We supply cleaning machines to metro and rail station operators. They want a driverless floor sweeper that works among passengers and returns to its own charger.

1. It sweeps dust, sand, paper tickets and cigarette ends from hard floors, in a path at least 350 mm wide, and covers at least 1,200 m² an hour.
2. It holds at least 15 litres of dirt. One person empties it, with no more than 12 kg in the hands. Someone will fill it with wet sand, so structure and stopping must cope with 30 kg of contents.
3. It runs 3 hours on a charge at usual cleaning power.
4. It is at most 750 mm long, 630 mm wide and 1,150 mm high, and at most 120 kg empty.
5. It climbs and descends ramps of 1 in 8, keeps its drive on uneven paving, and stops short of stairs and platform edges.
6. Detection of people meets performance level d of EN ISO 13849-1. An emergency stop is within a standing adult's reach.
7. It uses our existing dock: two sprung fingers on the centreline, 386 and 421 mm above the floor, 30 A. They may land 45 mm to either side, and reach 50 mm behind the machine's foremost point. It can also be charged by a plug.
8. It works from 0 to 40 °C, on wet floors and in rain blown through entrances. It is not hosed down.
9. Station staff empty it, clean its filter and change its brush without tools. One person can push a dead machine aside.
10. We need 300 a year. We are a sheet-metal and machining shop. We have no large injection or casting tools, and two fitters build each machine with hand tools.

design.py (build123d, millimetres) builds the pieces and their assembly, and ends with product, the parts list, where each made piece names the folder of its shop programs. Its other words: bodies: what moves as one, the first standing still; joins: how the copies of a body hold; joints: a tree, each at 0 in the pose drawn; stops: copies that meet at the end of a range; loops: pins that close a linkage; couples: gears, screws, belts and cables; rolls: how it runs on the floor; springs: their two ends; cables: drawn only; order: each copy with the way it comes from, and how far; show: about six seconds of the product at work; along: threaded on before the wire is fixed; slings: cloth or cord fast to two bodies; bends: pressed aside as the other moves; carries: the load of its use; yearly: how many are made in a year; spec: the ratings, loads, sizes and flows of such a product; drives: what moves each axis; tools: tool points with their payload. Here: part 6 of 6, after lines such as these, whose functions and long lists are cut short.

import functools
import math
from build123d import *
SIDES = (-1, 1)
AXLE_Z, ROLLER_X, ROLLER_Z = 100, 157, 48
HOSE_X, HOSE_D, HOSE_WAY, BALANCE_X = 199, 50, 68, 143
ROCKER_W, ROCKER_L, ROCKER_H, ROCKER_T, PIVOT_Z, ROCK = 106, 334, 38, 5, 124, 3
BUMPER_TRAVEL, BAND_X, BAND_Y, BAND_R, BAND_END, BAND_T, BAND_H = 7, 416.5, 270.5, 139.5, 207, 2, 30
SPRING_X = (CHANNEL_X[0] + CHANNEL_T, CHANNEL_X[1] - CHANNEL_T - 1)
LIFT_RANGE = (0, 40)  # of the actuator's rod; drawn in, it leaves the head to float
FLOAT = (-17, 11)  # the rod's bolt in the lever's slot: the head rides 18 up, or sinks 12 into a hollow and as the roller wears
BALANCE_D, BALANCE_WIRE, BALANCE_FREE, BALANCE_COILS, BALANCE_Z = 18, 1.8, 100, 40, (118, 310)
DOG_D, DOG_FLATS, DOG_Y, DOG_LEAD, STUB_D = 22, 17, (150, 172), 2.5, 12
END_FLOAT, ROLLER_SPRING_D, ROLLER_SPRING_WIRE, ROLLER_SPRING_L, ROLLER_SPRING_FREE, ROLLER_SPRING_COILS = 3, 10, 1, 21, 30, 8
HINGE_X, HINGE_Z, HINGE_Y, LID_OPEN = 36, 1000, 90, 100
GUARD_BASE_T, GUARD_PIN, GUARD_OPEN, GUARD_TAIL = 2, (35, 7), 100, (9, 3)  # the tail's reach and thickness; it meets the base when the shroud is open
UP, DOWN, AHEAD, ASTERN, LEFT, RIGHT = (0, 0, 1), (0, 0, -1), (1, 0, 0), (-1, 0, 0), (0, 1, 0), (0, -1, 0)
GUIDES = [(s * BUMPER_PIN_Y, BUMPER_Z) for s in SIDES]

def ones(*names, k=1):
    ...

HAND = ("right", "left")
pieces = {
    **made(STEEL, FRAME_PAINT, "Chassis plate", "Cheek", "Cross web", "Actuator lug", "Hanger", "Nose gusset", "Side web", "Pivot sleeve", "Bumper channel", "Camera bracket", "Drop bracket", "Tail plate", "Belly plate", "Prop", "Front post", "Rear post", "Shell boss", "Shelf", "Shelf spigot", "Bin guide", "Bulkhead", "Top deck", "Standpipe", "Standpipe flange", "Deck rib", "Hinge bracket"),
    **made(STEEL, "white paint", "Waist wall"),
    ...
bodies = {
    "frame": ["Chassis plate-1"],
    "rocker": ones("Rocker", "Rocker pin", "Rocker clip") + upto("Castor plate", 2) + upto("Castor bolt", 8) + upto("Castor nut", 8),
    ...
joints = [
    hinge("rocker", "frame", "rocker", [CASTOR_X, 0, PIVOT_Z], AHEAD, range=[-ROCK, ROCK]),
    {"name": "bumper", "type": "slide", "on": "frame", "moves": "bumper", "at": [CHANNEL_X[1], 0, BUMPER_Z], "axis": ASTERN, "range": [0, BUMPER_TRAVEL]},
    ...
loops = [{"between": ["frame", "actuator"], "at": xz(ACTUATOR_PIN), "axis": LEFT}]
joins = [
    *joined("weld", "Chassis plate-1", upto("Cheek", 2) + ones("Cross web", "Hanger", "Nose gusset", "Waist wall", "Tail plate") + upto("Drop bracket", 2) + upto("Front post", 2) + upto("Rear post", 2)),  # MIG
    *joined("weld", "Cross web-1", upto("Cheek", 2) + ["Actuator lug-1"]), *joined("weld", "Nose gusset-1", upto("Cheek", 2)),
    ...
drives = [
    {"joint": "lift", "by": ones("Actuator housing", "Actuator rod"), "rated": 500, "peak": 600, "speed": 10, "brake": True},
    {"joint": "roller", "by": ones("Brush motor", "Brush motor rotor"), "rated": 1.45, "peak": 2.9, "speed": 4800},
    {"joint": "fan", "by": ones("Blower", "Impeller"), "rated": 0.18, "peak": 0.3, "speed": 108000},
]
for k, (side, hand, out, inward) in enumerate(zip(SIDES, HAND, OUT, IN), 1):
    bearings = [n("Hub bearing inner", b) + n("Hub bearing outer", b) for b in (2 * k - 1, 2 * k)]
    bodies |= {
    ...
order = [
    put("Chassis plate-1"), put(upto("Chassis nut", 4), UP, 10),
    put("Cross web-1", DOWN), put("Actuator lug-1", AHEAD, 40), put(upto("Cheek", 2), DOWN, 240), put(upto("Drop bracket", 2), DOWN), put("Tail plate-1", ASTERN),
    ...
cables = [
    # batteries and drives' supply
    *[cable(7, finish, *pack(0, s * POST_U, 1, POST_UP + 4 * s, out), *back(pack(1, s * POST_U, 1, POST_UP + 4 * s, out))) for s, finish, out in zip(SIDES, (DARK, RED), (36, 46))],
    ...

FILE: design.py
product = {
    "name": "Upright driverless floor sweeper",
    "yearly": 300,
    "pieces": pieces,
    "bodies": bodies,
    "joins": joins,
    "joints": joints,
    "loops": loops,
    "drives": drives,
    "stops": [
        *({"joint": "rocker", "at": s * ROCK, "between": ones("Rocker", "Hanger")} for s in SIDES),
        {"joint": "bumper", "at": 0, "between": ["Guide clip-1", "Bumper channel-1"]},
        {"joint": "bumper", "at": BUMPER_TRAVEL, "between": ["Stop collar-1", "Guide bush-3"]},
        *({"joint": "float.slide", "at": end, "between": ["Actuator bolt-2", "Lever-1"]} for end in FLOAT),
        *({"joint": "stop guard", "at": end, "between": ones("Stop guard shroud", "Stop guard base")} for end in (0, GUARD_OPEN)),
        {"joint": "lid", "at": 0, "between": ones("Liner", "Magnetic catch")},
        {"joint": "lid", "at": LID_OPEN, "between": ones("Moving leaf", "Fixed leaf")},
    ],
    "couples": [{"follows": "brush rotor", "drive": "roller", "between": ones("Motor pulley", "Roller pulley"), "belt": "Belt-1"}],
    "springs": [
        *({"copy": f"Bumper spring-{k}", "from": ["frame", [SPRING_X[0], y, z]], "to": ["bumper", [SPRING_X[1], y, z]]} for k, (y, z) in enumerate(GUIDES, 1)),
        {"copy": "Balance spring-1", "from": ["head", [BALANCE_X, 0, BALANCE_Z[0]]], "to": ["frame", [BALANCE_X, 0, BALANCE_Z[1]]]},
        {"copy": "Roller spring-1", "from": ["roller", [ROLLER_X, -DOG_Y[0], ROLLER_Z]], "to": ["roller", [ROLLER_X, -DOG_Y[0] - ROLLER_SPRING_L, ROLLER_Z]]},
    ],
    "bends": [["Roof seal-1", "Liner-1"]],
    "slings": [["Hose-1", "frame", "head"]],  # a duct that stretches, and never stops the head
    "rolls": {"along": AHEAD, "wheels": [[f"{hand} {wheel}", f"{tread}-{k}"] for wheel, tread in (("wheel", "Tyre"), ("castor", "Castor wheel")) for k, hand in enumerate(HAND, 1)]},
    "cables": cables,
    "order": order,
    "tools": [{"on": "Bin-1", "at": [185, 0, 650], "payload_kg": 30}],  # what it bears if someone fills it with wet sand; sweeping stops at 10 kg with the bin
    "carries": [{"on": ["Bin-1"], "newtons": 300}],
    "show": [
        {"move": {"lift": LIFT_RANGE[1], "float.slide": FLOAT[1]}, "seconds": 0.7},
        {"move": {"roll": -200}, "seconds": 0.9},
        {"move": {"lift": 0, "float.slide": 0, "right swivel": 180, "left swivel": -180}, "seconds": 0.8},
        {"light": True, "seconds": 0.2},
        {"move": {"roll": 500, "roller": 2160, "fan": 3600}, "seconds": 2.2, "steady": True},
        {"move": {"bumper": BUMPER_TRAVEL, "lift": 0, "float.slide": FLOAT[0]}, "seconds": 0.3},
        {"move": {"bumper": 0, "lift": 0, "float.slide": 0, "lid": LID_OPEN}, "seconds": 1},
        {"move": {"lid": 0}, "seconds": 0.8},
    ],
    "spec": {"grams": 103000, "size": [680, 570, 1037], "volts": 25.6, "watts": 400, "run_hours": 3},
}
